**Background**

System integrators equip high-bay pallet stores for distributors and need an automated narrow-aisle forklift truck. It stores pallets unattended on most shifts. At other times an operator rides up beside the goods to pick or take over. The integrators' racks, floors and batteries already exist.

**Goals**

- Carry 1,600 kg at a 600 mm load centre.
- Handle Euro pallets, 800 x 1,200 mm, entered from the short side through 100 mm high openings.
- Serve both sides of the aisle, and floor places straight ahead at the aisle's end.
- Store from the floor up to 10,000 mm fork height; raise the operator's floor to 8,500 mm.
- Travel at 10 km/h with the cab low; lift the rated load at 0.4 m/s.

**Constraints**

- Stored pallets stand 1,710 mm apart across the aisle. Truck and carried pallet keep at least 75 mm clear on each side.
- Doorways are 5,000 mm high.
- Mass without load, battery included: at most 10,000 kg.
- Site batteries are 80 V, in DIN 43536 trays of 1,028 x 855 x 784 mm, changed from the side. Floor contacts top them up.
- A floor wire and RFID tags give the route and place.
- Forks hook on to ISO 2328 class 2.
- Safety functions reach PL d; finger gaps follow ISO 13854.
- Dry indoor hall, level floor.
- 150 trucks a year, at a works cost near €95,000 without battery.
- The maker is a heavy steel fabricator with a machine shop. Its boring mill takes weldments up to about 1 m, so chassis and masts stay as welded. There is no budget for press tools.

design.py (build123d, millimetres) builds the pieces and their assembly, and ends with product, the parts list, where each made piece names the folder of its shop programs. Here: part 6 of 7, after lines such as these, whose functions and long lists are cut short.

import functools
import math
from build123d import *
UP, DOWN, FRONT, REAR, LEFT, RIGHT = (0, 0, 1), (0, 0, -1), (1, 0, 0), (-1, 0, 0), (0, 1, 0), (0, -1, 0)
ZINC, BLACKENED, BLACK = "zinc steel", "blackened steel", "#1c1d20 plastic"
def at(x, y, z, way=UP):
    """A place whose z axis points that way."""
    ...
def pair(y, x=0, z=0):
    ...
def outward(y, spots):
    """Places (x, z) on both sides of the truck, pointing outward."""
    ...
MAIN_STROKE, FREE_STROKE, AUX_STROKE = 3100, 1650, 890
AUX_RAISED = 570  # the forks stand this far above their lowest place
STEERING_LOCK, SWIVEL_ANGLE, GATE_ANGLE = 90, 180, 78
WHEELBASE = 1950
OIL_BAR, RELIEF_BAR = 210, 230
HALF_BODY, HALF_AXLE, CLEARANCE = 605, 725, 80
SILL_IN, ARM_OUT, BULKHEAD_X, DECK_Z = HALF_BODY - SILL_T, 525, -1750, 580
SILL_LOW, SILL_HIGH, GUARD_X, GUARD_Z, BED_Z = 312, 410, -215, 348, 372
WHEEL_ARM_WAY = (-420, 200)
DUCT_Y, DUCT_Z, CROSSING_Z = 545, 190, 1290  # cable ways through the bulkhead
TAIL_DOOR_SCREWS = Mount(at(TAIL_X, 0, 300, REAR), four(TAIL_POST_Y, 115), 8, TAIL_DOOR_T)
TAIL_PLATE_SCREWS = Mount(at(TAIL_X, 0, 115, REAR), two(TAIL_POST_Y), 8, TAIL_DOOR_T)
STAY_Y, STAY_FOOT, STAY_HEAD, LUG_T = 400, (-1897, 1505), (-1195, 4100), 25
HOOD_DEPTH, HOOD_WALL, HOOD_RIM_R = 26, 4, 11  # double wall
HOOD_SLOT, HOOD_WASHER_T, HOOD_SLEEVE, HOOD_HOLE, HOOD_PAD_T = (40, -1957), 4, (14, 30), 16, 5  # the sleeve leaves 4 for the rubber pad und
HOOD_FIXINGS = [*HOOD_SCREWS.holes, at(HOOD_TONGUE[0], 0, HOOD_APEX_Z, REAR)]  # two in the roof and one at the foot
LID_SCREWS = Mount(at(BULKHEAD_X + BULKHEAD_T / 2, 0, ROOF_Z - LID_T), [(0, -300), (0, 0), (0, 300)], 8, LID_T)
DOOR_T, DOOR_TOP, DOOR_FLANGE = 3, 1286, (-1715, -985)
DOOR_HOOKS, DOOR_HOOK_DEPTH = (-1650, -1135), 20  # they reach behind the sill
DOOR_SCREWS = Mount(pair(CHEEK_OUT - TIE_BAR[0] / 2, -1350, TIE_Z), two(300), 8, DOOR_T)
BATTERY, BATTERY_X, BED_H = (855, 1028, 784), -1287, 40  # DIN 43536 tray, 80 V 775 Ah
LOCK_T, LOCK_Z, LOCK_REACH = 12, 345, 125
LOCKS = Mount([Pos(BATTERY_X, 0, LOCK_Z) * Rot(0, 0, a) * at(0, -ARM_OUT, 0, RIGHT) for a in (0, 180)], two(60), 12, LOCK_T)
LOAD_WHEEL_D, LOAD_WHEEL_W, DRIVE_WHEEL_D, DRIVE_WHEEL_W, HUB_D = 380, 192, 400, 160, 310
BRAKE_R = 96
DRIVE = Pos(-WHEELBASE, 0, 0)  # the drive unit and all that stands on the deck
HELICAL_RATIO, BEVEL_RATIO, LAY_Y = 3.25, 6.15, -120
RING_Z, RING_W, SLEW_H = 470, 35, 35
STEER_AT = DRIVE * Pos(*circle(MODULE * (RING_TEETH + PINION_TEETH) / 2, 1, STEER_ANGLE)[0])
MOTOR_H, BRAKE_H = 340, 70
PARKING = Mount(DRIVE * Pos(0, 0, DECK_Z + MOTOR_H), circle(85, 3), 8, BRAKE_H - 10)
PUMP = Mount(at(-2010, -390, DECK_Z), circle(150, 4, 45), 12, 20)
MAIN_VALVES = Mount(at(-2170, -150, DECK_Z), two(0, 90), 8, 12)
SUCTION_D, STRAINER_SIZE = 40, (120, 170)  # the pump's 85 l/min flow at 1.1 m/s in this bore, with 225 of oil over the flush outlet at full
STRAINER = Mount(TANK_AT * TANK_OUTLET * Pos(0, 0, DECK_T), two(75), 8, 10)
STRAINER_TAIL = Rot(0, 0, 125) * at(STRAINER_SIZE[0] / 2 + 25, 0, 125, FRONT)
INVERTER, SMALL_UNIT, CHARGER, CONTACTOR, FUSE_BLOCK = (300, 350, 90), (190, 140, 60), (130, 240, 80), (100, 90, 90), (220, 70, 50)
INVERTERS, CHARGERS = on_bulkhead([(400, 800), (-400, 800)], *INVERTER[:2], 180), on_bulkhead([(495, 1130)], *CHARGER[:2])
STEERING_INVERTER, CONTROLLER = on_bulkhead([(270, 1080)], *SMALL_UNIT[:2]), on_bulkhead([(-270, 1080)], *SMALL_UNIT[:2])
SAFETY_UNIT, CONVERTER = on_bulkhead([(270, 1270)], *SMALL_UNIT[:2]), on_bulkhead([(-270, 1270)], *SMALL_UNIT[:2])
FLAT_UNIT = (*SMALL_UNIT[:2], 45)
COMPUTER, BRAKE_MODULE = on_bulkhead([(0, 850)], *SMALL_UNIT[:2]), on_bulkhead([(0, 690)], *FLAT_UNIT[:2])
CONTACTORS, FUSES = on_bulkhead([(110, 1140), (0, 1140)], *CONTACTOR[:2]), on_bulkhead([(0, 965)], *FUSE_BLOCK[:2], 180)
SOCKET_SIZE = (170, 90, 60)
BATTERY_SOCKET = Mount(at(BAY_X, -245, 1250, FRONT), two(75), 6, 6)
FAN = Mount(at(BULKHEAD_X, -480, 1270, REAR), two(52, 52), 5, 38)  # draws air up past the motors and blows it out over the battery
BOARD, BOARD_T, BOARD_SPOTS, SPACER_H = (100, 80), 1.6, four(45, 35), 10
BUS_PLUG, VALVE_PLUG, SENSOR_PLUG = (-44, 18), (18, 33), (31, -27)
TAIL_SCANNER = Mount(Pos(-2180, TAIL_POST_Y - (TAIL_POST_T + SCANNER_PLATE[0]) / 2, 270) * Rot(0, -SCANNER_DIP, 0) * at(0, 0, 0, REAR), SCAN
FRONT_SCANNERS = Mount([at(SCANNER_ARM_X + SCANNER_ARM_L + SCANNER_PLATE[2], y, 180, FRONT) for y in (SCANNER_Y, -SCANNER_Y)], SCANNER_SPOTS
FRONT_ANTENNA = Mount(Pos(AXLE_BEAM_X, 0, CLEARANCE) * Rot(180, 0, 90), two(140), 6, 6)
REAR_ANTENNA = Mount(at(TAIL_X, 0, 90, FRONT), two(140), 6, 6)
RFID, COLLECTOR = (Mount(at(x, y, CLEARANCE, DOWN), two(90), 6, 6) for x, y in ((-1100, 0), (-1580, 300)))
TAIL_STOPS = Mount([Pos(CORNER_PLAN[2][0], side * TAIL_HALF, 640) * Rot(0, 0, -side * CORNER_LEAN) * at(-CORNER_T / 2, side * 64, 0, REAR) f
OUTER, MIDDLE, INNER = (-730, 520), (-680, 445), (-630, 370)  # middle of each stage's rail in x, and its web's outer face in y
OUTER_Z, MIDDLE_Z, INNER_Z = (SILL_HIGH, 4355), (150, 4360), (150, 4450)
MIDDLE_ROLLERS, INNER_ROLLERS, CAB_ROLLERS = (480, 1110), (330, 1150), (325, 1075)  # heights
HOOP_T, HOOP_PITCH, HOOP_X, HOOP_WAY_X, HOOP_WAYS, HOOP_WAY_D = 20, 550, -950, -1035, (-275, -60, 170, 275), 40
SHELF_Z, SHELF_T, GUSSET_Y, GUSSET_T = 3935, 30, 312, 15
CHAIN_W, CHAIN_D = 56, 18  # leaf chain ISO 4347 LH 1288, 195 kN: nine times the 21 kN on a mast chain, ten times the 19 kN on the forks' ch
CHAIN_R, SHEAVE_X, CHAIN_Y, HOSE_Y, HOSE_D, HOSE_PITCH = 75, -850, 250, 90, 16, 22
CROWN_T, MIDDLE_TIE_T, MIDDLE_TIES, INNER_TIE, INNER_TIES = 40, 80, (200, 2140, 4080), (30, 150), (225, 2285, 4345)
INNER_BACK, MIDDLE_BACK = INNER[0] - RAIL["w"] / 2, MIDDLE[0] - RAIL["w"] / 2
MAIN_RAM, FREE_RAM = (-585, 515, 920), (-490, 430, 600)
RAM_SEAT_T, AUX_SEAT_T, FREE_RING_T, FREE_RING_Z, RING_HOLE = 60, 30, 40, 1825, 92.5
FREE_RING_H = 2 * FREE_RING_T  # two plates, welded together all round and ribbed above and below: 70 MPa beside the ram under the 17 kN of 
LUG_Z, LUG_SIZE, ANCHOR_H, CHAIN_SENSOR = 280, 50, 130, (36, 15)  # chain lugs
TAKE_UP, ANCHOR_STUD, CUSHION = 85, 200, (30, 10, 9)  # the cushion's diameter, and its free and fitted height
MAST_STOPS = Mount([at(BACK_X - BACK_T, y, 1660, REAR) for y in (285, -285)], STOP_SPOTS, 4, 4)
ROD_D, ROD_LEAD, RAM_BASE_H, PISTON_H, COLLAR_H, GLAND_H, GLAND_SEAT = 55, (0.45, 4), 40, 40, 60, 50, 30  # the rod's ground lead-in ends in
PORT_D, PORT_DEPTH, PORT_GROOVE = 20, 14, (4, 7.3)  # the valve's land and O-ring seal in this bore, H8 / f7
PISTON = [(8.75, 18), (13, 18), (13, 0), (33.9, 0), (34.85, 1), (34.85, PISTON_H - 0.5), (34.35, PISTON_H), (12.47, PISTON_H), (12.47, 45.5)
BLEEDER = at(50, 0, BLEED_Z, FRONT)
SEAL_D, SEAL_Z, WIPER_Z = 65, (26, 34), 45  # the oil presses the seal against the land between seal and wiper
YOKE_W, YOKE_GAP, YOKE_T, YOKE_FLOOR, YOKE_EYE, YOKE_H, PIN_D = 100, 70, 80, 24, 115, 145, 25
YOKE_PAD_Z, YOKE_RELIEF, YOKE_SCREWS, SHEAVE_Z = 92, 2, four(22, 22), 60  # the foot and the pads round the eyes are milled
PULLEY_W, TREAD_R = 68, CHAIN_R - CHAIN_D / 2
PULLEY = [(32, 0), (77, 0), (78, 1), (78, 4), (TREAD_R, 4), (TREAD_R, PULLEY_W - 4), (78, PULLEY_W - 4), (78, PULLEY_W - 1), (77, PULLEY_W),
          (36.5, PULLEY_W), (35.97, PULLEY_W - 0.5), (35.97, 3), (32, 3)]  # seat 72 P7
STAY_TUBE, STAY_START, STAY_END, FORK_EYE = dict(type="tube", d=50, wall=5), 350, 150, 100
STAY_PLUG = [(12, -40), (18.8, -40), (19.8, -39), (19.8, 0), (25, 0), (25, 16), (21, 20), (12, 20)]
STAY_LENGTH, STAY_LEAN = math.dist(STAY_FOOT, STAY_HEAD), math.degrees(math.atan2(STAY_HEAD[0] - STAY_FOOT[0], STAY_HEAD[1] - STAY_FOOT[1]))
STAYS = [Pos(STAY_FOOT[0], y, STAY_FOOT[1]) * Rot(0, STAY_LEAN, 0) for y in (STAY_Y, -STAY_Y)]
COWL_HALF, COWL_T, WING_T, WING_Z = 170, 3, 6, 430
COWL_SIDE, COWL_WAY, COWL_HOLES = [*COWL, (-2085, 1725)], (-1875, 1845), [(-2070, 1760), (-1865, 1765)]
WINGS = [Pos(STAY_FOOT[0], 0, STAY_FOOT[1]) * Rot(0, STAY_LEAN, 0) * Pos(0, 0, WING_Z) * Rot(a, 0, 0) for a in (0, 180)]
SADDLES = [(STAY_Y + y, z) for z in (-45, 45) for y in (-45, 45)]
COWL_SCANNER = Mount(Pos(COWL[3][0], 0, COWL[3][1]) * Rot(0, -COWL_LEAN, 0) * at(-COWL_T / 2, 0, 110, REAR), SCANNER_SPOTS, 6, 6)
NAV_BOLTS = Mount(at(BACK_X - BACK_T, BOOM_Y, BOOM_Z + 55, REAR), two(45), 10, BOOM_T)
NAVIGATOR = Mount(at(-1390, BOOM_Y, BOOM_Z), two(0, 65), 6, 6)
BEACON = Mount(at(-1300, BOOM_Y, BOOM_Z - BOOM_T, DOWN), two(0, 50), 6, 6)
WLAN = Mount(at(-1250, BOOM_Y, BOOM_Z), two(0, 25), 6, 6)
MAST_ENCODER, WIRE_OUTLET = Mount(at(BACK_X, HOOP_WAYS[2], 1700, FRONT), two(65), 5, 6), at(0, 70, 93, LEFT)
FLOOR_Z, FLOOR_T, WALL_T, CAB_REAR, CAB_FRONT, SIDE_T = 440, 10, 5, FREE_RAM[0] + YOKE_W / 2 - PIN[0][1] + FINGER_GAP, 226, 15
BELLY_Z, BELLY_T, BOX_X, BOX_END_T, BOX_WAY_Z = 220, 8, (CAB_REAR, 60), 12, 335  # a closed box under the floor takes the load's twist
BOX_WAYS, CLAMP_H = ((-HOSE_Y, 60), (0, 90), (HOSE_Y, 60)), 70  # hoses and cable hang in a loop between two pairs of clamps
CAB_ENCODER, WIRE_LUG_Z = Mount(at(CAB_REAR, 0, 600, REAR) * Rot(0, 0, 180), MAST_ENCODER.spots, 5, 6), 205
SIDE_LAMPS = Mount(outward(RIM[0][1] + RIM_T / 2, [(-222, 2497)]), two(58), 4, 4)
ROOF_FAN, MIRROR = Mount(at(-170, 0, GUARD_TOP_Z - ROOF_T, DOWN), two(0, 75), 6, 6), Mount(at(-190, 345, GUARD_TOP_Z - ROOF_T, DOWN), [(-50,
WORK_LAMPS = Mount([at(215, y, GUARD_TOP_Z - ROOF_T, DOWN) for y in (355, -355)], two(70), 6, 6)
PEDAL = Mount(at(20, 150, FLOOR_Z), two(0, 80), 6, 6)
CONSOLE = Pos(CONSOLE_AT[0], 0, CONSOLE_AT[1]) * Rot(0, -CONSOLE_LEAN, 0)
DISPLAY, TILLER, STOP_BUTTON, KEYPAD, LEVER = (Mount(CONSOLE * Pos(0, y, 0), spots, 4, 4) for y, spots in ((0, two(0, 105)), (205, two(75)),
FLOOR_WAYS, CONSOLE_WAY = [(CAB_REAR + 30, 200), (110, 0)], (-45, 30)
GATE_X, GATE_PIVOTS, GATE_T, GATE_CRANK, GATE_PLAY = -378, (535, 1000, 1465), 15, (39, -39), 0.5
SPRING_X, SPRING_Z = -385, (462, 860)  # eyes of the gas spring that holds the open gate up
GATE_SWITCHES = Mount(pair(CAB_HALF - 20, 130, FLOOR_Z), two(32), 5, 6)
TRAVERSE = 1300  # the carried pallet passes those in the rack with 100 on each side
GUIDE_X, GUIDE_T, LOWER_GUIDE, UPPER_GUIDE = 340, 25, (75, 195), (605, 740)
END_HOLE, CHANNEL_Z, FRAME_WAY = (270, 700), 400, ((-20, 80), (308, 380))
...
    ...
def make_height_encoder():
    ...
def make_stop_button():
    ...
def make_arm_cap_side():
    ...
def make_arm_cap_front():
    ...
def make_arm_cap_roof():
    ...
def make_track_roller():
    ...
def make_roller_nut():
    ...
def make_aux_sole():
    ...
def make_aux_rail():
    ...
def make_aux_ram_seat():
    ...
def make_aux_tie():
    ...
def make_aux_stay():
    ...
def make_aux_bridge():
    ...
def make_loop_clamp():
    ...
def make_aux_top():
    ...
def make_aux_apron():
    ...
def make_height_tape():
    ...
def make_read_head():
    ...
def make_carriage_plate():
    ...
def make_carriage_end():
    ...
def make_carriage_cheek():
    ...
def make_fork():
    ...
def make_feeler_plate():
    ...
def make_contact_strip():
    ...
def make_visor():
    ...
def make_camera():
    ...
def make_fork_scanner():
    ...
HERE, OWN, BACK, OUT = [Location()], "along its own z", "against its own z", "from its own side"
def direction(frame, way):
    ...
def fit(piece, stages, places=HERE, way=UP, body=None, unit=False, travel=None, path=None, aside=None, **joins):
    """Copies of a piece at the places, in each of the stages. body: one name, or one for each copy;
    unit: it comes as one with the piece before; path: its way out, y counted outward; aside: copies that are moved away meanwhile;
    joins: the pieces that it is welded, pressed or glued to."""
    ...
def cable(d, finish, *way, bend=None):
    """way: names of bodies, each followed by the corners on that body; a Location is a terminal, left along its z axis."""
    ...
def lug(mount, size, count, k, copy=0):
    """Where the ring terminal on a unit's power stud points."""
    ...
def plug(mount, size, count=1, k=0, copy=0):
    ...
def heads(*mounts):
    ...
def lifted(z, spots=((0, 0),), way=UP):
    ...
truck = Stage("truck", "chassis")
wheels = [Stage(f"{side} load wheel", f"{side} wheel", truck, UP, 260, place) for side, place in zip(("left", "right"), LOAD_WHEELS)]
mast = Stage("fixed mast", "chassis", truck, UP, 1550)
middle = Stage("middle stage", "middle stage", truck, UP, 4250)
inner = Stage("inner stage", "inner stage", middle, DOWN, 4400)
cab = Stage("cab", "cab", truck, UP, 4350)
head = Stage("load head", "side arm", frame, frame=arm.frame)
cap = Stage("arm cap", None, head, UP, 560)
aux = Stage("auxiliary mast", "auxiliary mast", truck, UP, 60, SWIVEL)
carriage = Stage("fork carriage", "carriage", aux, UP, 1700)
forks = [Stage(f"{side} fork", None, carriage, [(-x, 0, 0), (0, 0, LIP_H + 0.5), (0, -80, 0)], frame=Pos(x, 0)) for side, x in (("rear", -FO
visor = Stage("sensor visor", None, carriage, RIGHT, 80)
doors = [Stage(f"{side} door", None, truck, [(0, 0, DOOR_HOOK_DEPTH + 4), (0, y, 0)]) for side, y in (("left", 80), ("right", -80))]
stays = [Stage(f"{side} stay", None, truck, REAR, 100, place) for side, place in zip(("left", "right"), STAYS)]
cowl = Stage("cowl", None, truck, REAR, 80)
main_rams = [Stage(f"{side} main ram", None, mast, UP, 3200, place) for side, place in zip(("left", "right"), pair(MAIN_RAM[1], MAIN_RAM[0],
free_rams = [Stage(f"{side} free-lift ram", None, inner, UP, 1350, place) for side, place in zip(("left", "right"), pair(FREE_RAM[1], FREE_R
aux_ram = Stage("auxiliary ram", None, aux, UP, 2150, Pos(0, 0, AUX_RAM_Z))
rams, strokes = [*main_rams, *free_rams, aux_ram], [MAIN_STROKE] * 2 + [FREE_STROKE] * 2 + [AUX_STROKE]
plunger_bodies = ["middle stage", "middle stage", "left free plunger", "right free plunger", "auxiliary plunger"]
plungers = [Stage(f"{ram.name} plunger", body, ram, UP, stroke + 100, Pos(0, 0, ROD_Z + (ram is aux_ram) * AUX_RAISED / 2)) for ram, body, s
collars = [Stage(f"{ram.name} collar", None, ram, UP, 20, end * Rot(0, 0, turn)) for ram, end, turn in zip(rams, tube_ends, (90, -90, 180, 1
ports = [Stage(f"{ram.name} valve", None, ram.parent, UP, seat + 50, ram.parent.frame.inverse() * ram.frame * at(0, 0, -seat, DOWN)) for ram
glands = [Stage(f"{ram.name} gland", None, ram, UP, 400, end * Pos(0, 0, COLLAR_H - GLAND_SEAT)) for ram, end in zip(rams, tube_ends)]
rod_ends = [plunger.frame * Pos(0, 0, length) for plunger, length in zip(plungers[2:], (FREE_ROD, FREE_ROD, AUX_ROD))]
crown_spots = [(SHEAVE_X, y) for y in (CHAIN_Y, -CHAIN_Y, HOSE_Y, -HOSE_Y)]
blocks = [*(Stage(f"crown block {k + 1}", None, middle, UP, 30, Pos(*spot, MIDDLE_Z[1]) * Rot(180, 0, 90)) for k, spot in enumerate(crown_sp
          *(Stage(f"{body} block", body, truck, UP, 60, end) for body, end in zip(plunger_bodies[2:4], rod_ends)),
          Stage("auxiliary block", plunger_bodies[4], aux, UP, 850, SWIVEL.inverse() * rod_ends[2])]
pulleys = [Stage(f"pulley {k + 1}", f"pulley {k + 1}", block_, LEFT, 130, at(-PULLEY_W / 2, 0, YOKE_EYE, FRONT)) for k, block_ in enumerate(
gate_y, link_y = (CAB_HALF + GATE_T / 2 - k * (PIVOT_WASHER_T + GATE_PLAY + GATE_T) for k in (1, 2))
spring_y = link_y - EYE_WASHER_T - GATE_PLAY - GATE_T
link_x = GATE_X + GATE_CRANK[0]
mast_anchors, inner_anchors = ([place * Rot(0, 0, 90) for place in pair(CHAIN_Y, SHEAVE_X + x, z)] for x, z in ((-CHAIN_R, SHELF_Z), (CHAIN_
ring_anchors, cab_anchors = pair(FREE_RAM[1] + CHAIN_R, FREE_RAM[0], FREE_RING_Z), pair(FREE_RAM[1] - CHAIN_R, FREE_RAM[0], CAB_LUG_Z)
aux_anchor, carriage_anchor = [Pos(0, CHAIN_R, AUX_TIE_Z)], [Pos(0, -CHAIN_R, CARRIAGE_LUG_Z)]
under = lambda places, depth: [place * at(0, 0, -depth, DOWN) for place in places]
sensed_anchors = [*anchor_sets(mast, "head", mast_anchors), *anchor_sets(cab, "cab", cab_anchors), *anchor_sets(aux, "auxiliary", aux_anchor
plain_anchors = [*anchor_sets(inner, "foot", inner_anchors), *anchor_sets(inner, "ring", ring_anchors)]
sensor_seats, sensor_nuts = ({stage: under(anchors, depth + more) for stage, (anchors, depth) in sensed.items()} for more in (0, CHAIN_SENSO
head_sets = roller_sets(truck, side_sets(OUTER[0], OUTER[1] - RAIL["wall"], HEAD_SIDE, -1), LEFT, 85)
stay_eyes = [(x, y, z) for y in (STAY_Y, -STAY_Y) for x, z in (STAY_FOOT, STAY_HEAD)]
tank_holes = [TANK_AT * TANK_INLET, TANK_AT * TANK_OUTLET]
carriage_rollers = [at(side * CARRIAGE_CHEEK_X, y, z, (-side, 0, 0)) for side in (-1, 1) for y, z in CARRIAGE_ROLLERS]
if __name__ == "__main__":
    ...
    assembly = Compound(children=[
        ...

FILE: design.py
        *fit(make_arm_cap_front, cap, way=FRONT, weld=[make_arm_cap_roof]),  # Arm cap front
        *fit(make_arm_cap_side, cap, pair(ARM_HALF + CAP_T / 2), OUT, weld=[make_arm_cap_roof, make_arm_cap_front]),  # Arm cap side
        *fit(button(6, 12), head, outward(ARM_HALF + CAP_T, CAP_SCREWS), OWN),  # Button screw M6x12

        *fit(make_aux_sole, aux),  # Aux sole
        *fit(make_aux_rail, aux, [Rot(0, 0, a) * Pos(0, AUX_GAP, AUX_Z[0]) for a in (90, -90)], LEFT, weld=[make_aux_sole]),  # Aux rail
        *fit(make_aux_ram_seat, aux, way=LEFT, weld=[make_aux_rail]),  # Aux ram seat
        *fit(make_aux_tie, aux, way=LEFT, weld=[make_aux_rail]),  # Aux tie
        *fit(make_aux_stay, aux, way=LEFT, weld=[make_aux_rail]),  # Aux stay
        *fit(make_aux_apron, aux, way=RIGHT, weld=[make_aux_rail, make_aux_sole]),  # Aux apron
        *fit(make_height_tape, aux, way=RIGHT, glue=[make_aux_rail]),  # Height tape
        *fit(screw(16, 55), truck, [SWIVEL * place for place in lifted(AUX_Z[0], SOLE_BOLTS)], OWN, body="auxiliary mast", travel=128),  # Screw M16x55
        *fit(make_aux_bridge, truck, [SWIVEL], LEFT, body="auxiliary mast"),  # Aux bridge
        *fit(screw(6, 20), truck, [SWIVEL * place for place in BRIDGE.heads], OWN, body="auxiliary mast"),  # Screw M6x20
        *fit(make_loop_clamp, truck, [SWIVEL * LOOP_CLAMP.places[0]], OWN, body="auxiliary mast"),  # Loop clamp
        *fit(screw(6, 30), truck, [SWIVEL * place for place in LOOP_CLAMP.heads], OWN, body="auxiliary mast"),  # Screw M6x30

        *fit(make_ram_base, rams),  # Ram base
        *fit(make_main_tube, main_rams, lifted(RAM_BASE_H), travel=20, weld=[make_ram_base]),  # Main tube
        *fit(make_free_tube, free_rams, lifted(RAM_BASE_H), travel=20, weld=[make_ram_base]),  # Free tube
        *fit(make_aux_tube, aux_ram, lifted(RAM_BASE_H), travel=20, weld=[make_ram_base]),  # Aux tube
        *fit(make_ram_collar, collars, weld=[make_main_tube, make_free_tube, make_aux_tube]),  # Ram collar
        *fit(make_bleed_valve, collars, [BLEEDER], OWN),  # Bleed valve
        *fit(make_main_rod, plungers[:2]),  # Main rod
        *fit(make_free_rod, plungers[2:4]),  # Free rod
        *fit(make_aux_rod, plungers[4]),  # Aux rod
        *fit(make_ram_piston, plungers, lifted(-PISTON_H), DOWN),  # Ram piston
        *fit(screw(16, 60), plungers, lifted(PISTON[0][1] - PISTON_H, way=DOWN), OWN),  # Screw M16x60
        *fit(make_ram_gland, glands),  # Ram gland
        *fit(make_gland_o_ring, glands, lifted(28.2), DOWN, travel=35),  # Gland o ring
        *fit(make_rod_seal, glands, lifted(SEAL_Z[0]), DOWN, travel=40),  # Rod seal
        *fit(make_guide_bush, glands, lifted(0.5), DOWN, press=[make_ram_gland]),  # Guide bush
        *fit(make_rod_wiper, glands, lifted(WIPER_Z), press=[make_ram_gland]),  # Rod wiper
        *fit(make_burst_valve, ports[:4]),  # Burst valve
        *fit(make_short_burst_valve, ports[4]),  # Short burst valve
        *fit(make_port_o_ring, ports[:4], lifted(-RAM_SEAT_T - sum(PORT_GROOVE) / 2), DOWN, travel=40),  # Port o ring
        *fit(make_port_o_ring, ports[4], lifted(-AUX_SEAT_T - sum(PORT_GROOVE) / 2), DOWN, travel=40),  # Port o ring

        *fit(make_carriage_plate, carriage),  # Carriage plate
        *fit(make_carriage_end, carriage, [Pos(0, CARRIAGE_Y - CARRIAGE_T / 2, CARRIAGE_Z + CARRIAGE_H / 2) * Rot(0, 0, a) for a in (0, 180)], RIGHT, weld=[make_carriage_plate]),  # Carriage end
        *fit(make_carriage_cheek, carriage, [Pos(side * (CARRIAGE_CHEEK_X + CARRIAGE_CHEEK_T / 2), 0) for side in (-1, 1)], LEFT, weld=[make_carriage_plate]),  # Carriage cheek
        *fit(make_carriage_lug, carriage, [Pos(0, CARRIAGE_Y, CARRIAGE_LUG_Z) * Rot(0, 0, 90)], LEFT, weld=[make_carriage_plate]),  # Carriage lug
        *fit(make_track_roller, carriage, carriage_rollers, OWN),  # Track roller
        *fit(make_roller_nut, carriage, under(carriage_rollers, CARRIAGE_CHEEK_T), OWN, travel=30),  # Roller nut
        *fit(make_read_head, carriage, READ_HEAD.places, OWN),  # Read head
        *fit(screw(5, 12), carriage, READ_HEAD.heads, OWN),  # Screw M5x12
        *fit(make_fork, forks),  # Fork
        *fit(make_feeler_plate, forks[0], [Pos(0, HEEL_Y - FEELER_T / 2) * Rot(0, 0, 180)], RIGHT),  # Feeler plate
        *fit(make_feeler_plate, forks[1], [Pos(0, HEEL_Y - FEELER_T / 2)], RIGHT),  # Feeler plate
        *fit(make_contact_strip, forks, [Pos(0, HEEL_Y - FEELER_T)], RIGHT),  # Contact strip
        *fit(screw(10, 30), forks, [at(0, HEEL_Y - FEELER_T - PAD_T + PAD_SINK, z, RIGHT) for z in PAD_SCREWS], OWN),  # Screw M10x30
        *fit(bolt(12, 60), carriage, FORK_LOCKS, OWN),  # Bolt M12x60
        *fit(make_visor, visor),  # Visor
        *fit(make_camera, visor, CAMERA.places, OWN),  # Camera
        *fit(make_fork_scanner, visor, FORK_SCANNER.places, OWN),  # Fork scanner
        *fit(screw(4, 8), visor, heads(CAMERA, FORK_SCANNER), OWN),  # Screw M4x8
        *fit(button(6, 12), carriage, [at(x, CARRIAGE_Y - CARRIAGE_T - VISOR_T, z, RIGHT) for x in (-VISOR_W / 2 - 18, VISOR_W / 2 + 18) for z in VISOR_SCREWS], OWN),  # Button screw M6x12

        *fit(stud(16, 50), truck, [end * Pos(0, 0, 22) for end in rod_ends[:2]], body=plunger_bodies[2:4]),  # Stud M16x50
        *fit(stud(16, 50), aux, [SWIVEL.inverse() * rod_ends[2] * Pos(0, 0, 22)], body=plunger_bodies[4]),  # Stud M16x50
        *fit(make_yoke, blocks),  # Yoke
        *fit(make_pulley, pulleys),  # Pulley
        *fit(make_pulley_bearing_outer, pulleys, lifted(PULLEY[-1][1]), press=[make_pulley]),  # Pulley bearing outer
        *fit(make_pulley_bearing_inner, pulleys, lifted(-0.8), body=[block_.body for block_ in blocks], unit=True),  # Pulley bearing inner
        *fit(make_pulley_pin, blocks, [at(-YOKE_W / 2, 0, YOKE_EYE, FRONT)], BACK),  # Pulley pin
        *fit(make_circlip, blocks, [at(YOKE_W / 2 + 0.25, 0, YOKE_EYE, FRONT)], OWN, snap=[make_pulley_pin]),  # Circlip
        *fit(make_cable_sheave, blocks[-1], [at(YOKE_RELIEF - YOKE_W / 2, 0, SHEAVE_Z, REAR)], OWN),  # Cable sheave
        *fit(screw(16, 60), middle, lifted(MIDDLE_Z[1] + CROWN_T, [(x + u, y + v) for x, y in crown_spots for u, v in YOKE_SCREWS]), OWN),  # Screw M16x60
        *fit(make_aux_top, aux, AUX_TOP.places),  # Aux top
        *fit(screw(10, 30), aux, AUX_TOP.heads, OWN),  # Screw M10x30
        *fit(make_long_chain_anchor, sensed_anchors + plain_anchors, lifted(TAKE_UP)),  # Long chain anchor
        *fit(lock_nut(20), sensed_anchors, lifted(CUSHION[2]), DOWN, travel=160),  # Lock nut M20
        *fit(make_anchor_cushion, sensed_anchors, way=DOWN, travel=135),  # Anchor cushion
        *fit(thin_nut(20, 2.5), plain_anchors, way=DOWN, travel=135),  # Thin nut M20x2.5
        *fit(make_chain_anchor, carriage, carriage_anchor, travel=90),  # Chain anchor
        *fit(make_slack_sensor, mast, sensor_seats[mast], OWN, travel=90),  # Slack sensor
        *fit(make_slack_sensor, cab, sensor_seats[cab], OWN, travel=90),  # Slack sensor
        *fit(make_slack_sensor, aux, sensor_seats[aux], OWN, travel=90),  # Slack sensor
        *fit(lock_nut(20), mast, sensor_nuts[mast], OWN, travel=75),  # Lock nut M20
        *fit(lock_nut(20), inner, under(inner_anchors, LUG_SIZE) + under(ring_anchors, FREE_RING_H), OWN, travel=70),  # Lock nut M20
        *fit(lock_nut(20), cab, sensor_nuts[cab], OWN, travel=75),  # Lock nut M20
        *fit(lock_nut(20), aux, sensor_nuts[aux], OWN, travel=75),  # Lock nut M20
        *fit(lock_nut(20), carriage, under(carriage_anchor, LUG_SIZE), OWN, travel=45),  # Lock nut M20
        *fit(make_height_encoder, mast, MAST_ENCODER.places, OWN),  # Height encoder
        *fit(screw(5, 12), mast, MAST_ENCODER.heads, OWN),  # Screw M5x12
        *fit(make_stop_button, mast, MAST_STOPS.places, OWN),  # Stop button
        *fit(screw(4, 10), mast, MAST_STOPS.heads, OWN),  # Screw M4x10

        *fit(make_battery, truck, [Pos(BATTERY_X, 0, BED_Z + BED_H)], RIGHT, travel=1150, rests=[make_roller_bed]),  # Battery
        *fit(make_battery_lock, truck, LOCKS.places, OWN),  # Battery lock
        *fit(screw(12, 40), truck, LOCKS.heads, OWN),  # Screw M12x40
        *fit(bolt(16, 30), truck, [lock * Pos(0, LOCK_REACH, BATTERY[1] / 2 - ARM_OUT + 30) for lock in LOCKS.places], OWN),  # Bolt M16x30
        *fit(make_left_door, doors[0]),  # Left door
        *fit(make_right_door, doors[1]),  # Right door
        *fit(make_door_skirt, doors[0], [Pos(0, HALF_BODY - 1.5 * DOOR_T)], RIGHT, weld=[make_left_door]),  # Door skirt
        *fit(make_door_skirt, doors[1], [Pos(0, 1.5 * DOOR_T - HALF_BODY)], LEFT, weld=[make_right_door]),  # Door skirt
        *fit(make_door_hook, doors[0], [Pos(x, 0) for x in DOOR_HOOKS], RIGHT, weld=[make_door_skirt]),  # Door hook
        *fit(make_door_hook, doors[1], [Pos(x, 0) * Rot(0, 0, 180) for x in DOOR_HOOKS], LEFT, weld=[make_door_skirt]),  # Door hook

        *fit(make_tail_plate, truck, way=REAR),  # Tail plate
        *fit(make_guide_antenna, truck, REAR_ANTENNA.places, OWN),  # Guide antenna
        *fit(screw(6, 12), truck, REAR_ANTENNA.heads, OWN),  # Screw M6x12
        *fit(make_tail_door, truck, way=REAR),  # Tail door
        *fit(button(8, 20), truck, heads(DOOR_SCREWS, TAIL_DOOR_SCREWS, TAIL_PLATE_SCREWS), OWN),  # Button screw M8x20
        *fit(make_battery_lid, truck, travel=135),  # Battery lid
        *fit(button(8, 16), truck, LID_SCREWS.heads, OWN),  # Button screw M8x16
        *fit(make_hood, truck, way=REAR),  # Hood
        *fit(make_hood_sleeve, truck, HOOD_FIXINGS, OWN),  # Hood sleeve
        *fit(make_hood_pad, truck, [place * Pos(0, 0, HOOD_DEPTH) for place in HOOD_FIXINGS], OWN),  # Hood pad
        *fit(make_hood_washer, truck, [place * Pos(0, 0, HOOD_SLEEVE[1]) for place in HOOD_FIXINGS], OWN),  # Hood washer
        *fit(button(8, 45), truck, [place * Pos(0, 0, HOOD_SLEEVE[1] + HOOD_WASHER_T) for place in HOOD_FIXINGS], OWN),  # Button screw M8x45

        *fit(make_stay_tube, stays, lifted(STAY_START)),  # Stay tube
        *fit(make_stay_plug, stays, [at(0, 0, STAY_START, DOWN), at(0, 0, STAY_LENGTH - STAY_END)], OWN, weld=[make_stay_tube]),  # Stay plug
        *fit(stud(24, 330), stays, lifted(FORK_EYE - 34, way=DOWN), OWN, travel=70),  # Stud M24x330
        *fit(stud(24, 120), stays, lifted(STAY_LENGTH - FORK_EYE + 34), OWN, travel=70),  # Stud M24x120
        *fit(nut(24), stays, lifted(STAY_START - STAY_PLUG[-1][1], way=DOWN), OWN, travel=290),  # Nut M24
        *fit(nut(24), stays, [at(0, 0, FORK_EYE), at(0, 0, STAY_LENGTH - FORK_EYE, DOWN)], BACK, travel=70),  # Nut M24
        *fit(make_fork_head, stays, [Location(), at(0, 0, STAY_LENGTH, DOWN)], BACK),  # Fork head
        *fit(bolt(24, 90), truck, [at(x, y + math.copysign(25, y), z, (0, math.copysign(1, y), 0)) for x, y, z in stay_eyes], OWN),  # Bolt M24x90
        *fit(lock_nut(24), truck, [at(x, y - math.copysign(25, y), z, (0, -math.copysign(1, y), 0)) for x, y, z in stay_eyes], OWN, travel=50),  # Lock nut M24
        *fit(make_cowl, cowl),  # Cowl
        *fit(make_cowl_side, cowl, pair(COWL_HALF + COWL_T / 2), OUT, weld=[make_cowl]),  # Cowl side
        *fit(make_cowl_wing, cowl, WINGS, OUT, weld=[make_cowl_side]),  # Cowl wing
        *fit(make_grommet, cowl, outward(COWL_HALF + COWL_T / 2, [COWL_WAY])[:1], OWN, snap=[make_cowl_side]),  # Grommet
        *fit(make_scanner, cowl, COWL_SCANNER.places, OWN, travel=40),  # Scanner
        *fit(screw(6, 20), cowl, COWL_SCANNER.heads, OWN),  # Screw M6x20
        *fit(lock_nut(6), cowl, under(COWL_SCANNER.holes, COWL_T), OWN, travel=20),  # Lock nut M6
        *fit(make_saddle, truck, [wing * at(-STAY_TUBE["d"] / 2, STAY_Y, z, FRONT) for wing in WINGS for z in (-45, 45)], OWN, clamp=[make_stay_tube]),  # Saddle
        *fit(screw(6, 10), truck, [wing * at(4 - STAY_TUBE["d"] / 2, y, z, FRONT) for wing in WINGS for y, z in SADDLES], OWN, travel=70),  # Screw M6x10
        *fit(make_navigator_boom, truck, way=REAR, travel=40),  # Navigator boom
        *fit(screw(10, 16), truck, NAV_BOLTS.heads, OWN),  # Screw M10x16
        *fit(make_navigator, truck, NAVIGATOR.places),  # Navigator
        *fit(make_beacon, truck, BEACON.places, OWN),  # Beacon
        *fit(make_wlan_antenna, truck, WLAN.places),  # Wlan antenna
        *fit(screw(6, 12), truck, heads(NAVIGATOR, BEACON, WLAN), OWN),  # Screw M6x12
    ])
    for stage in head_sets:  # they go in under the crown while the crane holds the stages up
        stage.arrival["aside"] = dict.fromkeys([*middle.copies, *cab.copies], (0, 0, 200))

    def joint(name, kind, on, moves, place, axis, span=None, **more):
        return {"name": name, "type": kind, "on": on, "moves": moves, "at": list(place), "axis": list(axis), **({"range": list(span)} if span else {}), **more}

    def follows(name, drive, ratio, **how):
        return {"follows": name, "drive": drive, "ratio": ratio, **how}

    gates, springs = ([("left", y), ("right", -y)] for y in (gate_y, spring_y))
    joints = [
        *(joint(wheel.body, "hinge", "chassis", wheel.body, wheel.frame.position, LEFT) for wheel in wheels),
        joint("steering", "hinge", "chassis", "steering head", (-WHEELBASE, 0, RING_Z), UP, (-STEERING_LOCK, STEERING_LOCK)),
        joint("steering pinion", "hinge", "chassis", "steering pinion", STEER_AT.position, UP),
        joint("travel", "hinge", "steering head", "drive wheel", (DRIVE * AXLE).position, LEFT),
        joint("lay shaft", "hinge", "steering head", "lay shaft", (-WHEELBASE, LAY_Y, 400), UP),
        joint("traction rotor", "hinge", "chassis", "traction rotor", (-WHEELBASE, 0, DECK_Z), UP),
        joint("main lift", "slide", "chassis", "middle stage", (OUTER[0], 0, MIDDLE_ROLLERS[0]), UP, (0, MAIN_STROKE)),
        joint("inner stage", "slide", "middle stage", "inner stage", (MIDDLE[0], 0, INNER_ROLLERS[0]), UP, (0, MAIN_STROKE)),
        joint("cab lift", "slide", "inner stage", "cab", (INNER[0], 0, CAB_ROLLERS[0]), UP, (0, 2 * FREE_STROKE)),
        *(joint(plunger.body, "slide", "inner stage", plunger.body, plunger.frame.position, UP, (0, FREE_STROKE)) for plunger in plungers[2:4]),
        joint("traverse", "slide", "cab", "side arm", (GUIDE_X, ARM_Y, CHANNEL_Z), LEFT, (-TRAVERSE, 0)),
        joint("traverse shaft", "hinge", "side arm", "traverse shaft", (SHAFT_X, ARM_Y, CHANNEL_Z), UP),
        joint("swivel", "hinge", "side arm", "auxiliary mast", (SWIVEL_X, ARM_Y, SOLE_Z), UP, (0, SWIVEL_ANGLE)),
        joint("auxiliary lift", "slide", "auxiliary mast", "carriage", (SWIVEL_X, ARM_Y, CARRIAGE_ROLLERS[0][1]), UP, (-AUX_RAISED, 2 * AUX_STROKE - AUX_RAISED)),
        joint("auxiliary plunger", "slide", "auxiliary mast", "auxiliary plunger", plungers[4].frame.position, UP, (-AUX_RAISED / 2, AUX_STROKE - AUX_RAISED / 2)),
        *(joint(pulley.body, "hinge", pulley.parent.body, pulley.body, pulley.frame.position, direction(pulley.frame, UP)) for pulley in pulleys),
        *(joint(f"{side} gate", "hinge", "cab", f"{side} top bar", (GATE_X, y, GATE_PIVOTS[2]), RIGHT, (0, GATE_ANGLE), holds_by=[f"Gas spring tube-{k}", f"Gas spring rod-{k}"]) for k, (side, y) in enumerate(gates, 1)),
        *(joint(f"{side} {bar}", "hinge", "cab", f"{side} {bar}", (GATE_X, y, z), RIGHT) for side, y in gates for bar, z in zip(("low bar", "mid bar"), GATE_PIVOTS)),
        *(joint(f"{side} gate link", "hinge", f"{side} top bar", f"{side} gate link", (link_x, y, GATE_PIVOTS[2] + GATE_CRANK[1]), RIGHT) for side, y in gates),
        *(joint(f"{side} spring rod", "hinge", "cab", f"{side} spring rod", (SPRING_X, y, SPRING_Z[0]), RIGHT) for side, y in springs),
        *(joint(f"{side} spring tube", "slide", f"{side} spring rod", f"{side} spring tube", (SPRING_X, y, SPRING_Z[1]), UP) for side, y in springs),
    ]
    ram_force, relief_force = (bar / 10 * math.pi * ROD_D ** 2 / 4 - 500 for bar in (OIL_BAR, RELIEF_BAR))  # N, less the seal's friction

    # Supply. 80 V, 740 A peak: battery, 640 A plug, 500 A slow fuse and two 800 A contactors in series on 120 mm2, then 70 mm2 to the traction
    # inverter (250 A peak) and the pump inverter (450 A peak), and through a 63 A fuse 10 mm2 to the steering inverter (40 A peak).
    # The 30 A fuse feeds the converter; the charger takes its power from the collector, and gives 50 A through the other 63 A fuse.
    # 24 V, 40 A from the converter: safety controller, vehicle controller, computer, node boards, scanners, antennas, lamps and fans, in one cable with CAN.
    # The vehicle controller reads the traction and steering encoders, both draw wires and the forks' read head, and limits the speed by the height.
    # The brake module drives both circuits of the parking brake (1.4 A each) and both wheel brakes (2.5 A each); in a stop its store holds off those that the height forbids.
    # The bay board drives the lift valves, the head board the six coils of the head valves (0.8 A each); it reads the traverse and swivel encoders and the swivel sensor.
    # The swivel's brake needs no coil: the oil that drives the swivel opens it. Work lamps and side lamps hang on the cab fan's cable.
    # Five stop buttons, five slack sensors, pedal, both hand sensors, gate switches and four scanners go to the safety controller, which also watches speed and height.
    # Its relays feed both contactor coils, the brake module's release, and on a core of its own the coil supply of both boards, so that a stop shuts every valve whatever the boards do.
    RED, BLUE, ORANGE, SHEATH, HOSE, CHAIN = "#b3261e rubber", "#23408e rubber", "#e2711d rubber", "#3b3d42 rubber", "black rubber", "blackened steel"
    C, A, MAIN_D, POWER_D, FLAT_BAR_T = "chassis", "side arm", 19, 14, 9  # the short links are insulated flexible copper bars, 24 x 5
    socket = [lug(BATTERY_SOCKET, SOCKET_SIZE, 2, k) * Pos(0, 7, -7) * Rot(-90, 0, 0) for k in (0, 1)]
    fuse = {name: lug(FUSES, FUSE_BLOCK, 6, k) for k, name in enumerate(("converter", "battery", "main", "charger", "steering in", "steering out"))}
    contactor = [[lug(CONTACTORS, CONTACTOR, 2, k, n) for k in (0, 1)] for n in (0, 1)]
    traction, pump = ([lug(INVERTERS, INVERTER, 5, k, n) for k in order] for n, order in enumerate((range(5), range(4, -1, -1))))
    steering = [lug(STEERING_INVERTER, SMALL_UNIT, 5, k) for k in range(5)]
    converter = [lug(CONVERTER, SMALL_UNIT, 4, k) for k in range(4)]
    charger = [lug(CHARGERS, CHARGER, 2, k) for k in (0, 1)]
    safety, controller, computer = ([plug(mount, SMALL_UNIT, 3, k) for k in range(3)] for mount in (SAFETY_UNIT, CONTROLLER, COMPUTER))
    brakes = [plug(BRAKE_MODULE, FLAT_UNIT, 2, k) for k in (0, 1)]
    cell_top, crown_top, hose_x = BED_Z + BED_H + BATTERY[2] - 2, MIDDLE_Z[1] - YOKE_EYE + CHAIN_R, -707.5
    valves_x, valves_y, _ = MAIN_VALVES.places[0].position
    on_board = lambda board, spot: board * Pos(*spot, SPACER_H + BOARD_T)
    pump_port = lambda z: PUMP.places[0] * Rot(0, 0, 45) * at(0, 60, z, LEFT)
    main_ports, free_ports = ([at(x, side * y, z - RAM_SEAT_T - 24, DOWN) for side in (1, -1)] for x, y, z in (MAIN_RAM, FREE_RAM))
    mast_wire, cab_wire = ((mount.places[0] * WIRE_OUTLET).position for mount in (MAST_ENCODER, CAB_ENCODER))
    anchor_top = lambda place, rise=TAKE_UP: place * Pos(0, 0, rise + ANCHOR_H)
    strands, hose_r = (-(CHAIN_W - CHAIN_D) / 2, 0, (CHAIN_W - CHAIN_D) / 2), TREAD_R + HOSE_D / 2
    near, far = HOSE_Y - HOSE_PITCH / 2, HOSE_Y + HOSE_PITCH / 2
    console, camera = CONSOLE * at(*CONSOLE_WAY, 0, DOWN), SWIVEL * CAMERA.places[0] * at(0, CAMERA_CASE[1] / 2, -16, LEFT)
    loop_rear, loop_front, sheave_x = LOOP_X - LOOP_END[0] / 2, LOOP_X + LOOP_END[0] / 2, SWIVEL_X - YOKE_W / 2 - 13
    sensor_plug = lambda seat, way: at(*(seat.position + Vector(way) * CHAIN_SENSOR[0] / 2 - Vector(0, 0, CHAIN_SENSOR[1] / 2)), way)

    def tunnel(side, k=0):
        """Down through the deck and forward inside a sill."""
        return [(-1860, side * 185, 1000), (-1800 - 8 * k, side * 195, 760), (-1800 - 8 * k, side * 195, 480), (-1840, side * DUCT_Y, DUCT_Z + 12), (-1700, side * DUCT_Y, DUCT_Z + 12), (-1600, side * 555, WHEEL_ARM_WAY[1] + 8 * k),
                (WHEEL_ARM_WAY[0], side * 555, WHEEL_ARM_WAY[1] + 8 * k), (WHEEL_ARM_WAY[0], side * (430 - 10 * k), WHEEL_ARM_WAY[1] + 8 * k), (-330, side * (430 - 10 * k), 300)]

    def over_the_mast(y, r=hose_r):
        """From the bulkhead over the battery, up the fixed mast and over a crown pulley to the foot of the inner stage."""
        rear, front, top = SHEAVE_X - r, SHEAVE_X + r, crown_top - CHAIN_R + r
        return [(-1850, y, CROSSING_Z), (rear, y, CROSSING_Z), (rear, y, SHELF_Z - 100), "middle stage", (rear, y, top), (front, y, top), "inner stage", (front, y, 900)]

    def to_the_cab(y):
        """Up the inner stage, strapped to its braces, down from its clamp in a loop that rises half as fast as the cab, and through the cab's clamp into the box under the floor."""
        rise, top, down_x, up_x = y + math.copysign(2 * CHAIN_R, y), INNER_TIES[-1] + CHAIN_R + 20, INNER_BACK + CLAMP_H, CAB_REAR - CLAMP_H
        return [(SHEAVE_X + hose_r, y, 615), (hose_x, rise, 615), (hose_x, rise, top), (down_x, y, top), (down_x, y, INNER_TIES[-1] - 20), plunger_bodies[2 + (y < 0)], (down_x, y, 140), (up_x, y, 140),
                "cab", (up_x, y, BOX_WAY_Z), (-330, y, BOX_WAY_Z)]

    def round_the_loop(x):
        """The energy chain, from its bracket in the traverse frame's channel to the one on the side arm."""
        return ["cab", (x, LOOP_Y, LOOP_Z), (x, LOOP_Y - LOOP_R, LOOP_Z), (x, LOOP_Y - LOOP_R, LOOP_Z + 2 * LOOP_R), A, (x, ARM_Y + LOOP_Y, LOOP_Z + 2 * LOOP_R)]

    def union(k):
        return HEAD_VALVES.places[0] * at(*UNIONS[k][:2], -UNION_H, DOWN)

    def up_the_arm(k, x, y):
        """From the energy chain past the torsion shaft, and up through the arm's top."""
        side, z = ARM_Y + 51, MOVING_END.places[0].position.Z + 10 + 18 * k
        return [(loop_front, side, z), (x, side, z), (x, y, 620)]

    def from_the_board(k):
        """Down beside the valve block and through the arm's top."""
        x, side = VALVES_X + 27 + 9 * (k // 2), (-1) ** k
        return [on_board(HEAD_BOARD, SENSOR_PLUG), (x, ARM_Y + side * 58, HEAD_BOARD.position.Z + 40), (x, ARM_Y + side * 58, TOP_PLATE_Z + 70), (x, ARM_Y + side * 46, TOP_PLATE_Z + 10), (x, ARM_Y + side * 46, 400)]

    def along_the_boom(k, z):
        """To that line's way in the grommet."""
        x, y = WRAP_WAY[0] + WRAP_LINES[k][0], ARM_Y + WRAP_LINES[k][1]
        return [(700, y, z), (x, y, z), (x, y, 350)]

    def across_the_swivel(k, finish, start, rest, bend=None):
        """A free arch from the boom's grommet to the clamp on the auxiliary mast's back. Both lie on middle planes, so it is as slack at one end of the swivel as at the other."""
        (u, v, d), (x, _) = WRAP_LINES[k], CLAMP_LINES[k]
        clamp = Vector(SWIVEL_X + x, ARM_Y + BRIDGE_Y + CLAMP_RISE, BRIDGE_Z)
        near = cable(d, finish, A, *start, *along_the_boom(k, 215 + 12 * k), (WRAP_WAY[0] + u, ARM_Y + v, 465))
        far = cable(d, finish, "auxiliary mast", clamp + (0, 17, 56), clamp + (0, 0, 42), clamp, *rest(clamp), bend=bend)
        return {**near, "through": near["through"] + far["through"]}

    def to_the_crossing(y, z):
        """Down through the fixed mast's frames, and over the battery to the safety controller."""
        return [(HOOP_WAY_X, y, z + 40), (-1120, math.copysign(55, y), z), (-1880, math.copysign(55, y), z), (-1900, 250, 1300), safety[1]]

    cables = [
        *(cable(CHAIN_D, CHAIN, C, anchor_top(top * Pos(k, 0)), "middle stage", (SHEAVE_X - CHAIN_R, top.position.Y + k, crown_top), (SHEAVE_X + CHAIN_R, top.position.Y + k, crown_top), "inner stage", anchor_top(low * Pos(k, 0)), bend=CHAIN_R)
          for top, low in zip(mast_anchors, inner_anchors) for k in strands),
        *(cable(CHAIN_D, CHAIN, fixed, anchor_top(start * Pos(k, 0)), plunger, *((end.position.X + k, place.position.Y, end.position.Z + YOKE_EYE + CHAIN_R) for place in (start, load)), lifted_body, anchor_top(load * Pos(k, 0), TAKE_UP * (lifted_body == "cab")), bend=CHAIN_R)
          for fixed, start, plunger, end, lifted_body, load in zip(("inner stage", "inner stage", "auxiliary mast"), [*ring_anchors, SWIVEL * aux_anchor[0]], plunger_bodies[2:], rod_ends, ("cab", "cab", "carriage"), [*cab_anchors, SWIVEL * carriage_anchor[0]])
          for k in strands),
        *(cable(LOOP_SIZE[1], BLACK, *round_the_loop(LOOP_X + side * (LOOP_SIZE[0] - LOOP_SIZE[1]) / 2), bend=LOOP_R) for side in (-1, 1)),

        *(cable(MAIN_D, colour, C, at(BATTERY_X - 260, y, cell_top), (-1490, y / 2 - 140, 1265), socket[k]) for k, colour, y in ((0, RED, -400), (1, BLUE, 0))),
        cable(MAIN_D, RED, C, socket[0], (-1600, -121, CROSSING_Z), (-1870, -121, CROSSING_Z), (-1890, -60, 1080), fuse["battery"]),
        *(cable(POWER_D, BLUE, C, socket[1], (-1615, y, CROSSING_Z + 20), (-1900, y, CROSSING_Z + 20), (-1868, math.copysign(240, y), 1230), (-1865, math.copysign(350, y), 1060), unit[1]) for y, unit in ((-35, pump), (35, traction))),
        cable(FLAT_BAR_T, RED, C, fuse["main"], contactor[1][1]),
        cable(FLAT_BAR_T, RED, C, contactor[1][0], contactor[0][1]),
        cable(POWER_D, RED, C, contactor[0][0], traction[0]),
        cable(POWER_D, RED, C, contactor[0][0], (-1890, 40, 1045), (-1860, -200, 1045), pump[0]),
        *(cable(POWER_D, ORANGE, C, traction[2 + k], (-1862, 400 + 50 * k, 1070 + 15 * k), (-1862, 230, 1070 + 15 * k), (-2131, 32 - 32 * k, 1080), at(-2093, 32 - 32 * k, DECK_Z + 250, REAR)) for k in range(3)),
        *(cable(POWER_D, ORANGE, C, pump[2 + k], (-1860, -400 - 50 * k, 1060 + 15 * k), (-1978 - 32 * k, -183, 1060 + 15 * k), at(-1978 - 32 * k, -221, DECK_Z + 330, LEFT)) for k in range(3)),
        cable(6, RED, C, contactor[0][0], fuse["steering in"]),
        cable(6, RED, C, fuse["steering out"], (-1793, 130, 1030), (-1800, 160, 990), steering[4]),
        cable(6, BLUE, C, traction[1], steering[3]),
        cable(10, ORANGE, C, steering[1], (-1900, 260, 990), (-1990, 201, 985), STEER_AT * Pos(0, 0, DECK_Z + 340)),
        cable(6, RED, C, fuse["converter"], (-1830, -150, 1100), (-1830, -217, 1170), converter[0]),
        cable(6, BLUE, C, pump[1], (-1860, -300, 1120), converter[1]),
        cable(6, RED, C, charger[1], (-1865, 440, 1005), (-1865, 100, 1050), fuse["charger"]),
        cable(6, BLUE, C, charger[0], traction[1]),
        cable(10, ORANGE, C, COLLECTOR.places[0] * at(-60, 50, 20, LEFT), (-1800, 205, 60), (-1812, 180, 480), (-1812, 180, 760), (-1862, 200, 1000), (-1865, 330, 1160), (-1865, 470, 1195), plug(CHARGERS, CHARGER, 2, 0)),

        cable(8, SHEATH, C, converter[2], (-1870, -290, 1190), (-1920, 0, 1230), (-1880, 220, 1300), safety[2]),
        cable(8, SHEATH, C, converter[3], (-1850, -350, 1165), controller[2]),
        cable(7, SHEATH, C, safety[2], (-1930, 0, 1215), controller[0]),
        *(cable(6, SHEATH, C, safety[2], (-1880, 110 - 110 * n, 1240), plug(CONTACTORS, CONTACTOR, copy=n)) for n in (0, 1)),
        cable(7, SHEATH, C, controller[0], (-1845, -150, 1000), computer[2]),
        cable(7, SHEATH, C, computer[0], (-1845, 170, 1000), (-1860, 270, 1080), plug(STEERING_INVERTER, SMALL_UNIT)),
        cable(7, SHEATH, C, plug(STEERING_INVERTER, SMALL_UNIT), (-1865, 370, 1130), (-1865, 440, 1130), plug(CHARGERS, CHARGER, 2, 1)),
        *(cable(6, SHEATH, C, controller[1], (-1865, side * 220, 1030), (-1860, side * 230, 647), plug(INVERTERS, INVERTER, copy=n)) for n, side in enumerate((1, -1))),
        cable(7, SHEATH, C, controller[1], (-1950, -100, 1090), PARKING.places[0] * Pos(0, 0, BRAKE_H + 25)),
        cable(7, SHEATH, C, controller[2], (-1835, -420, 1090), on_board(BAY_BOARD, BUS_PLUG)),
        cable(5, SHEATH, C, safety[2], (-1940, 0, 1200), (-1870, -400, 1110), on_board(BAY_BOARD, BUS_PLUG)),
        cable(7, SHEATH, C, on_board(BAY_BOARD, VALVE_PLUG), (-1900, -500, 1060), (-2170, -330, 1045), at(valves_x, valves_y, DECK_Z + 175)),
        cable(5, SHEATH, C, on_board(BAY_BOARD, SENSOR_PLUG), (-1900, -510, 1035), (-2170, -340, 1025), at(valves_x, valves_y - 48, DECK_Z + 175)),
        cable(5, SHEATH, C, controller[1], (-1865, -330, 1160), (-1865, -480, 1170), FAN.places[0] * at(0, -60, 19, RIGHT)),
        cable(7, SHEATH, C, safety[1], (-2050, 240, 1130), (-2178, 240, 900), (-2178, 240, 480), (-2238, 270, 440), TAIL_SCANNER.places[0] * at(0, 58, 60, LEFT)),
        *(cable(5, SHEATH, C, safety[1], *way, stop * Rot(180, 0, 0)) for stop, way in zip(TAIL_STOPS.places, ([(-2050, 250, 1130), (-2190, 250, 900), (-2230, 280, 660), (-2230, 425, 640)],
                                                                                                              [(-2050, 60, 1150), (-2200, -20, 900), (-2245, -60, 680), (-2235, -425, 640)]))),
        *(cable(5, SHEATH, C, stop * Rot(180, 0, 0), (HOOP_WAY_X, stop.position.Y, stop.position.Z), *to_the_crossing(stop.position.Y, CROSSING_Z - 22)) for stop in MAST_STOPS.places),
        *(cable(4, SHEATH, C, sensor_plug(seat, REAR), (HOOP_WAY_X, y, SHELF_Z - 40), *to_the_crossing(y, CROSSING_Z - 14)) for seat, y in zip(sensor_seats[mast], (HOOP_WAYS[-1], HOOP_WAYS[0]))),
        cable(7, SHEATH, C, computer[1], (-1835, 160, 830), *tunnel(1)[1:3], (-1900, 300, 140), (-2190, 200, 100), REAR_ANTENNA.places[0] * Pos(80, 0, 30)),
        *(cable(7, SHEATH, C, safety[1], (-1900, side * 185, 1200), *tunnel(side), (-100, side * 380, 240), (-70, side * 380, 140), (-70, side * 215, 140), (175, side * 245, 140), (175, side * 245, 205),
                mount * at(side * 36, 25, 50, (side, 0, 0))) for side, mount in zip((1, -1), FRONT_SCANNERS.places)),
        cable(7, SHEATH, C, safety[1], (-1900, 170, 1180), (-1830, 140, 960), (-1830, 140, 760), brakes[0]),
        cable(7, SHEATH, C, brakes[1], (-1830, -130, 760), (-1830, -130, 950), (-1900, -135, 950), PARKING.places[0] * at(0, -98, 30, RIGHT)),
        *(cable(7, SHEATH, C, outlet, (-1830, side * 150, 738), (-1808, side * 195, 660), *tunnel(side, 1)[2:], (0, side * 420, LOAD_WHEEL_D / 2 + BRAKE_R), (0, side * ARM_OUT, LOAD_WHEEL_D / 2 + BRAKE_R)) for side, outlet in zip((1, -1), brakes)),
        cable(7, SHEATH, C, computer[1], (-1835, -160, 830), *tunnel(-1, -1)[1:-1], (-400, -300, 65), FRONT_ANTENNA.places[0] * at(0, 28, 18, LEFT)),
        cable(7, SHEATH, C, FRONT_ANTENNA.places[0] * at(60, 28, 18, LEFT), (-900, 0, 62), RFID.places[0] * at(77.5, 0, 18, FRONT)),
        cable(7, SHEATH, C, safety[0], (-1850, STAY_Y - 16.2, 1322), (-1850, STAY_Y - 16.2, 1385), (-1830, STAY_Y - 16.2, 1440), *((STAYS[0] * Pos(*spot)).position for spot in ((10, -34, 60), (0, -34, WING_Z - 120))),
              *((COWL_WAY[0], y, COWL_WAY[1]) for y in (STAY_Y - 70, COWL_HALF - 50)), COWL_SCANNER.places[0] * at(-36, 25, 50, REAR)),
        cable(7, SHEATH, C, controller[0], (-1850, -50, CROSSING_Z - 20), (HOOP_WAY_X, -50, CROSSING_Z - 20), (HOOP_WAY_X, -50, 1650), (-1080, 40, 1700), MAST_ENCODER.places[0] * at(-52.5, 0, 40, REAR)),
        cable(1.2, "steel", C, mast_wire, "middle stage", (mast_wire.X, mast_wire.Y, MIDDLE_Z[1])),
        cable(1.2, "steel", "cab", cab_wire, "inner stage", (cab_wire.X, cab_wire.Y, WIRE_LUG_Z)),
        *(cable(7, SHEATH, C, computer[2], (-1835, -60, 1000), (-1880, -55, 1050), (-1880, -55, CROSSING_Z + y / 20), (HOOP_WAY_X + x, HOOP_WAYS[1], CROSSING_Z + y / 20), (HOOP_WAY_X + x, HOOP_WAYS[1], 2770),
                (-1100, y, 2770), (-1160, y, 2770), (-1160, y, 2855), *rest)
          for x, y, rest in ((9, -15, [(-1390, -15, 2900), (-1390, -15, 2980), NAVIGATOR.places[0] * at(0, 52.5, 80, LEFT)]), (-9, -130, [BEACON.places[0] * at(40, 0, 40, FRONT)]),
                             (0, -30, [(-1250, -30, 2930), WLAN.places[0] * at(0, 13.5, 30, LEFT)]))),

        cable(HOSE_D, SHEATH, C, safety[2], (-1990, 200, 1300), (-1990, -near, CROSSING_Z), *over_the_mast(-near), *to_the_cab(-near), (-60, -14, BOX_WAY_Z), (*FLOOR_WAYS[1], BOX_WAY_Z), (*FLOOR_WAYS[1], 1050), console, bend=hose_r),
        *(cable(6, SHEATH, "cab", console, mount.places[0] * at(*spot, 0, DOWN)) for mount, spot in ((TILLER, CONSOLE_WAY), (STOP_BUTTON, (0, 0)), (KEYPAD, CONSOLE_WAY), (LEVER, CONSOLE_WAY))),
        cable(6, SHEATH, "cab", console, (130, 45, 1000), (130, 45, 450), PEDAL.places[0] * at(50, 0, 14, FRONT)),

        cable(6, SHEATH, "cab", console, (125, 12, 1000), (125, 12, 360), (20, 12, 360), (*FLOOR_WAYS[0], 400), (*FLOOR_WAYS[0], 2560), ROOF_FAN.places[0] * at(-60, 0, 34, REAR)),
        *(cable(4, SHEATH, "cab", ROOF_FAN.places[0] * at(0, -side * 60, 34, (0, -side, 0)), (lamp.position.X - 10, side * 300, 2550), lamp * Rot(180, 0, 0)) for side, lamp in zip((1, -1), SIDE_LAMPS.places)),
        *(cable(5, SHEATH, "cab", ROOF_FAN.places[0] * at(60, 0, 34, FRONT), (lamp.position.X - 60, 0.8 * lamp.position.Y, 2560), lamp * at(-10, 0, 34, REAR)) for lamp in WORK_LAMPS.places),
        cable(6, SHEATH, "cab", console, (125, -12, 1000), (125, -12, 355), (CAB_REAR - 40, -25, 355), (CAB_REAR - 40, -90, 480), (CAB_REAR - 40, -90, 600), CAB_ENCODER.places[0] * at(-52.5, 0, 40, REAR)),
        *(cable(4, SHEATH, "cab", console, (115, side * 20, 1000), (115, side * 20, 348), (CAB_REAR - 20, side * 32, 348), (CAB_REAR - 20, side * 60, 422.5), (CAB_REAR - 7, side * 230, 422.5),
                (CAB_REAR - 7, seat.position.Y, 422.5), sensor_plug(seat, FRONT))
          for side, seat in zip((1, -1), sensor_seats[cab])),
        *(cable(6, SHEATH, "cab", console, (135, side * 55, 1000), (135, side * 55, 470), (85, side * 75, 444), (85, side * 600, 444), switch * at(0, -side * 18, 16, (0, -side, 0)))
          for side, switch in zip((1, -1), GATE_SWITCHES.places)),
        cable(10, SHEATH, "cab", console, (96, 16, 1000), (96, 16, 348), (190, 35, 348), (loop_rear, 35, 348)),
        cable(10, SHEATH, *round_the_loop(LOOP_X), bend=LOOP_R),
        cable(10, SHEATH, A, *up_the_arm(2, VALVES_X - 36, ARM_Y + 46), (VALVES_X - 36, ARM_Y + 46, TOP_PLATE_Z + 10), (VALVES_X - 36, ARM_Y + 58, TOP_PLATE_Z + 70), (VALVES_X - 36, ARM_Y + 58, HEAD_BOARD.position.Z + 70),
              (VALVES_X + BUS_PLUG[0], ARM_Y + BUS_PLUG[1] - 22, HEAD_BOARD.position.Z + 110), on_board(HEAD_BOARD, BUS_PLUG)),
        cable(6, SHEATH, A, on_board(HEAD_BOARD, VALVE_PLUG), (VALVES_X, ARM_Y + 66, HEAD_BOARD.position.Z + 31), HEAD_VALVES.places[0] * at(0, 66, 168)),
        cable(6, SHEATH, A, on_board(HEAD_BOARD, SENSOR_PLUG), (500, ARM_Y - 27, HEAD_BOARD.position.Z + 31), (SHAFT_X, ARM_Y, 1090), TRAVERSER.places[0] * Pos(0, 0, 250)),
        cable(6, SHEATH, A, *from_the_board(1), (620, ARM_Y - 20, 255), *along_the_boom(3, 255), (WRAP_WAY[0] - 5, ARM_Y - 5, 400), SWIVEL_SENSOR.places[0] * at(0, 15, 97, LEFT)),
        cable(6, SHEATH, A, *from_the_board(0), (620, ARM_Y + 30, NECK_WAY_Z), (NECK_X - 30, ARM_Y + 30, NECK_WAY_Z), at(NECK_X + NECK_T + 20, ARM_Y + 18, NECK_WAY_Z, REAR)),
        across_the_swivel(2, SHEATH, [*from_the_board(2), (620, ARM_Y + 11, 239)], lambda p: [p + (0, 0, -45), p + (39, 0, -45), p + (39, 0, AUX_TIE_Z - BRIDGE_Z - 38), sensor_plug(SWIVEL * sensor_seats[aux][0], FRONT)]),
        across_the_swivel(1, SHEATH, [*from_the_board(3), (620, ARM_Y + 6, 227)], lambda p: [
              p + (0, 0, -45), (sheave_x, p.Y, p.Z - 45), (sheave_x, p.Y, 600), (sheave_x, ARM_Y + 88, 900), (sheave_x, ARM_Y + 88, AUX_STAY_Z), (sheave_x, ARM_Y + CHAIN_R, 1500), "auxiliary plunger",
              *((sheave_x, ARM_Y + y, rod_ends[2].position.Z + SHEAVE_Z + CHAIN_R) for y in (CHAIN_R, -CHAIN_R)), "carriage", (sheave_x, ARM_Y - CHAIN_R, 1100), (SWIVEL_X - 10, ARM_Y - 85, 1020), (SWIVEL_X, camera.position.Y, 1000), camera], CHAIN_R),
        cable(4, SHEATH, "carriage", SWIVEL * READ_HEAD.places[0] * at(-15, 0, 22, REAR), (SWIVEL_X + 42, ARM_Y - 80, 1080), (SWIVEL_X + 10, ARM_Y - 90, 1030), (SWIVEL_X, ARM_Y - 145, 1015), camera),
        cable(5, SHEATH, "carriage", SWIVEL * CAMERA.places[0] * at(0, -CAMERA_CASE[1] / 2, -16, RIGHT), SWIVEL * FORK_SCANNER.places[0] * at(0, -20, 20, RIGHT)),
        *(cable(5, SHEATH, "carriage", camera, (SWIVEL_X + side * 35, ARM_Y + VISOR_Y + 20, 1290), (SWIVEL_X + side * 100, ARM_Y + HEEL_Y + 25, 1290),
                *((SWIVEL_X + side * (FORK_X - 79), ARM_Y + HEEL_Y + y, 1175) for y in (25, -13)), SWIVEL * at(side * (FORK_X - 42), HEEL_Y - 13, 1155, (-side, 0, 0))) for side in (-1, 1)),

        cable(SUCTION_D + 10, HOSE, C, STRAINER.places[0] * STRAINER_TAIL, (-2232, 150, 415), (-2232, -150, 415), pump_port(-170)),
        cable(28, HOSE, C, pump_port(-120), (valves_x - 10, valves_y - 20, 460), (valves_x - 10, valves_y - 20, DECK_Z)),
        cable(28, HOSE, C, at(valves_x + 25, valves_y + 75, DECK_Z + 110, LEFT), (-2160, 110, 800), (-2070, 130, 1325), (-1975, 260, 1325), tank_holes[0] * at(0, -36, 45, RIGHT)),
        *(cable(20, HOSE, C, (valves_x - 11 * side, valves_y + 15, DECK_Z), (valves_x - 11 * side - 12, valves_y + 15, 330), *bow, (-1860, side * DUCT_Y, DUCT_Z - 5), (-1690, side * DUCT_Y, DUCT_Z - 5), (-590, side * 550, 240), (-590, side * 550, 700),
                port) for side, port, bow in zip((1, -1), main_ports, ([(-2195, 150, 330), (-2080, 380, 330)], [(-2090, -390, 250)]))),
        cable(22, HOSE, C, at(valves_x - 25, valves_y + 75, DECK_Z + 30, LEFT), (-2195, 0, 950), (-2060, far, CROSSING_Z), *over_the_mast(far, TREAD_R + 11), (SHEAVE_X + TREAD_R + 11, far, 110),
              (*FREE_RAM[:2], 110), free_ports[0], bend=TREAD_R + 11),
        cable(HOSE_D, HOSE, "inner stage", free_ports[0], (FREE_RAM[0], 425, 140), (FREE_RAM[0], -425, 140), free_ports[1]),
        *(cable(HOSE_D, HOSE, C, at(valves_x - 25 + 25 * k, valves_y + 75, DECK_Z + 70, LEFT), (-2195 + 25 * k, 0, 950), (-2060, y, CROSSING_Z), *over_the_mast(y), *to_the_cab(y), *way, bend=hose_r)
          for k, (y, way) in enumerate(((near, [(110, near, BOX_WAY_Z), (200, 48, 322), (loop_rear, 48, 322)]), (-far, [(-60, 22, 315), (200, 22, 322), (loop_rear, 22, 322)])))),
        *(cable(HOSE_D, HOSE, A, *up_the_arm(k, union(k).position.X, union(k).position.Y), union(k)) for k in (0, 1)),
        *(cable(10, HOSE, A, (VALVES_X - 40, ARM_Y + y, TOP_PLATE_Z + 160), (SHAFT_X + 45.5, ARM_Y + y, TOP_PLATE_Z + 160)) for y in (-20, 20)),
        *(cable(10, HOSE, A, union(k), (*tuple(union(k).position)[:2], z), (NECK_X - 60, ARM_Y - 24, z), at(NECK_X + NECK_T + 20, ARM_Y - 12, z, REAR)) for k, z in ((2, NECK_WAY_Z + 15), (3, NECK_WAY_Z - 15))),
        cable(8, HOSE, A, SWIVEL * at(-115, 50, 200, LEFT), (SWIVEL_X - 100, ARM_Y + 90, 150), SWIVEL * Rot(0, 0, 125) * at(DRUM_D / 2, 0, 105, FRONT)),
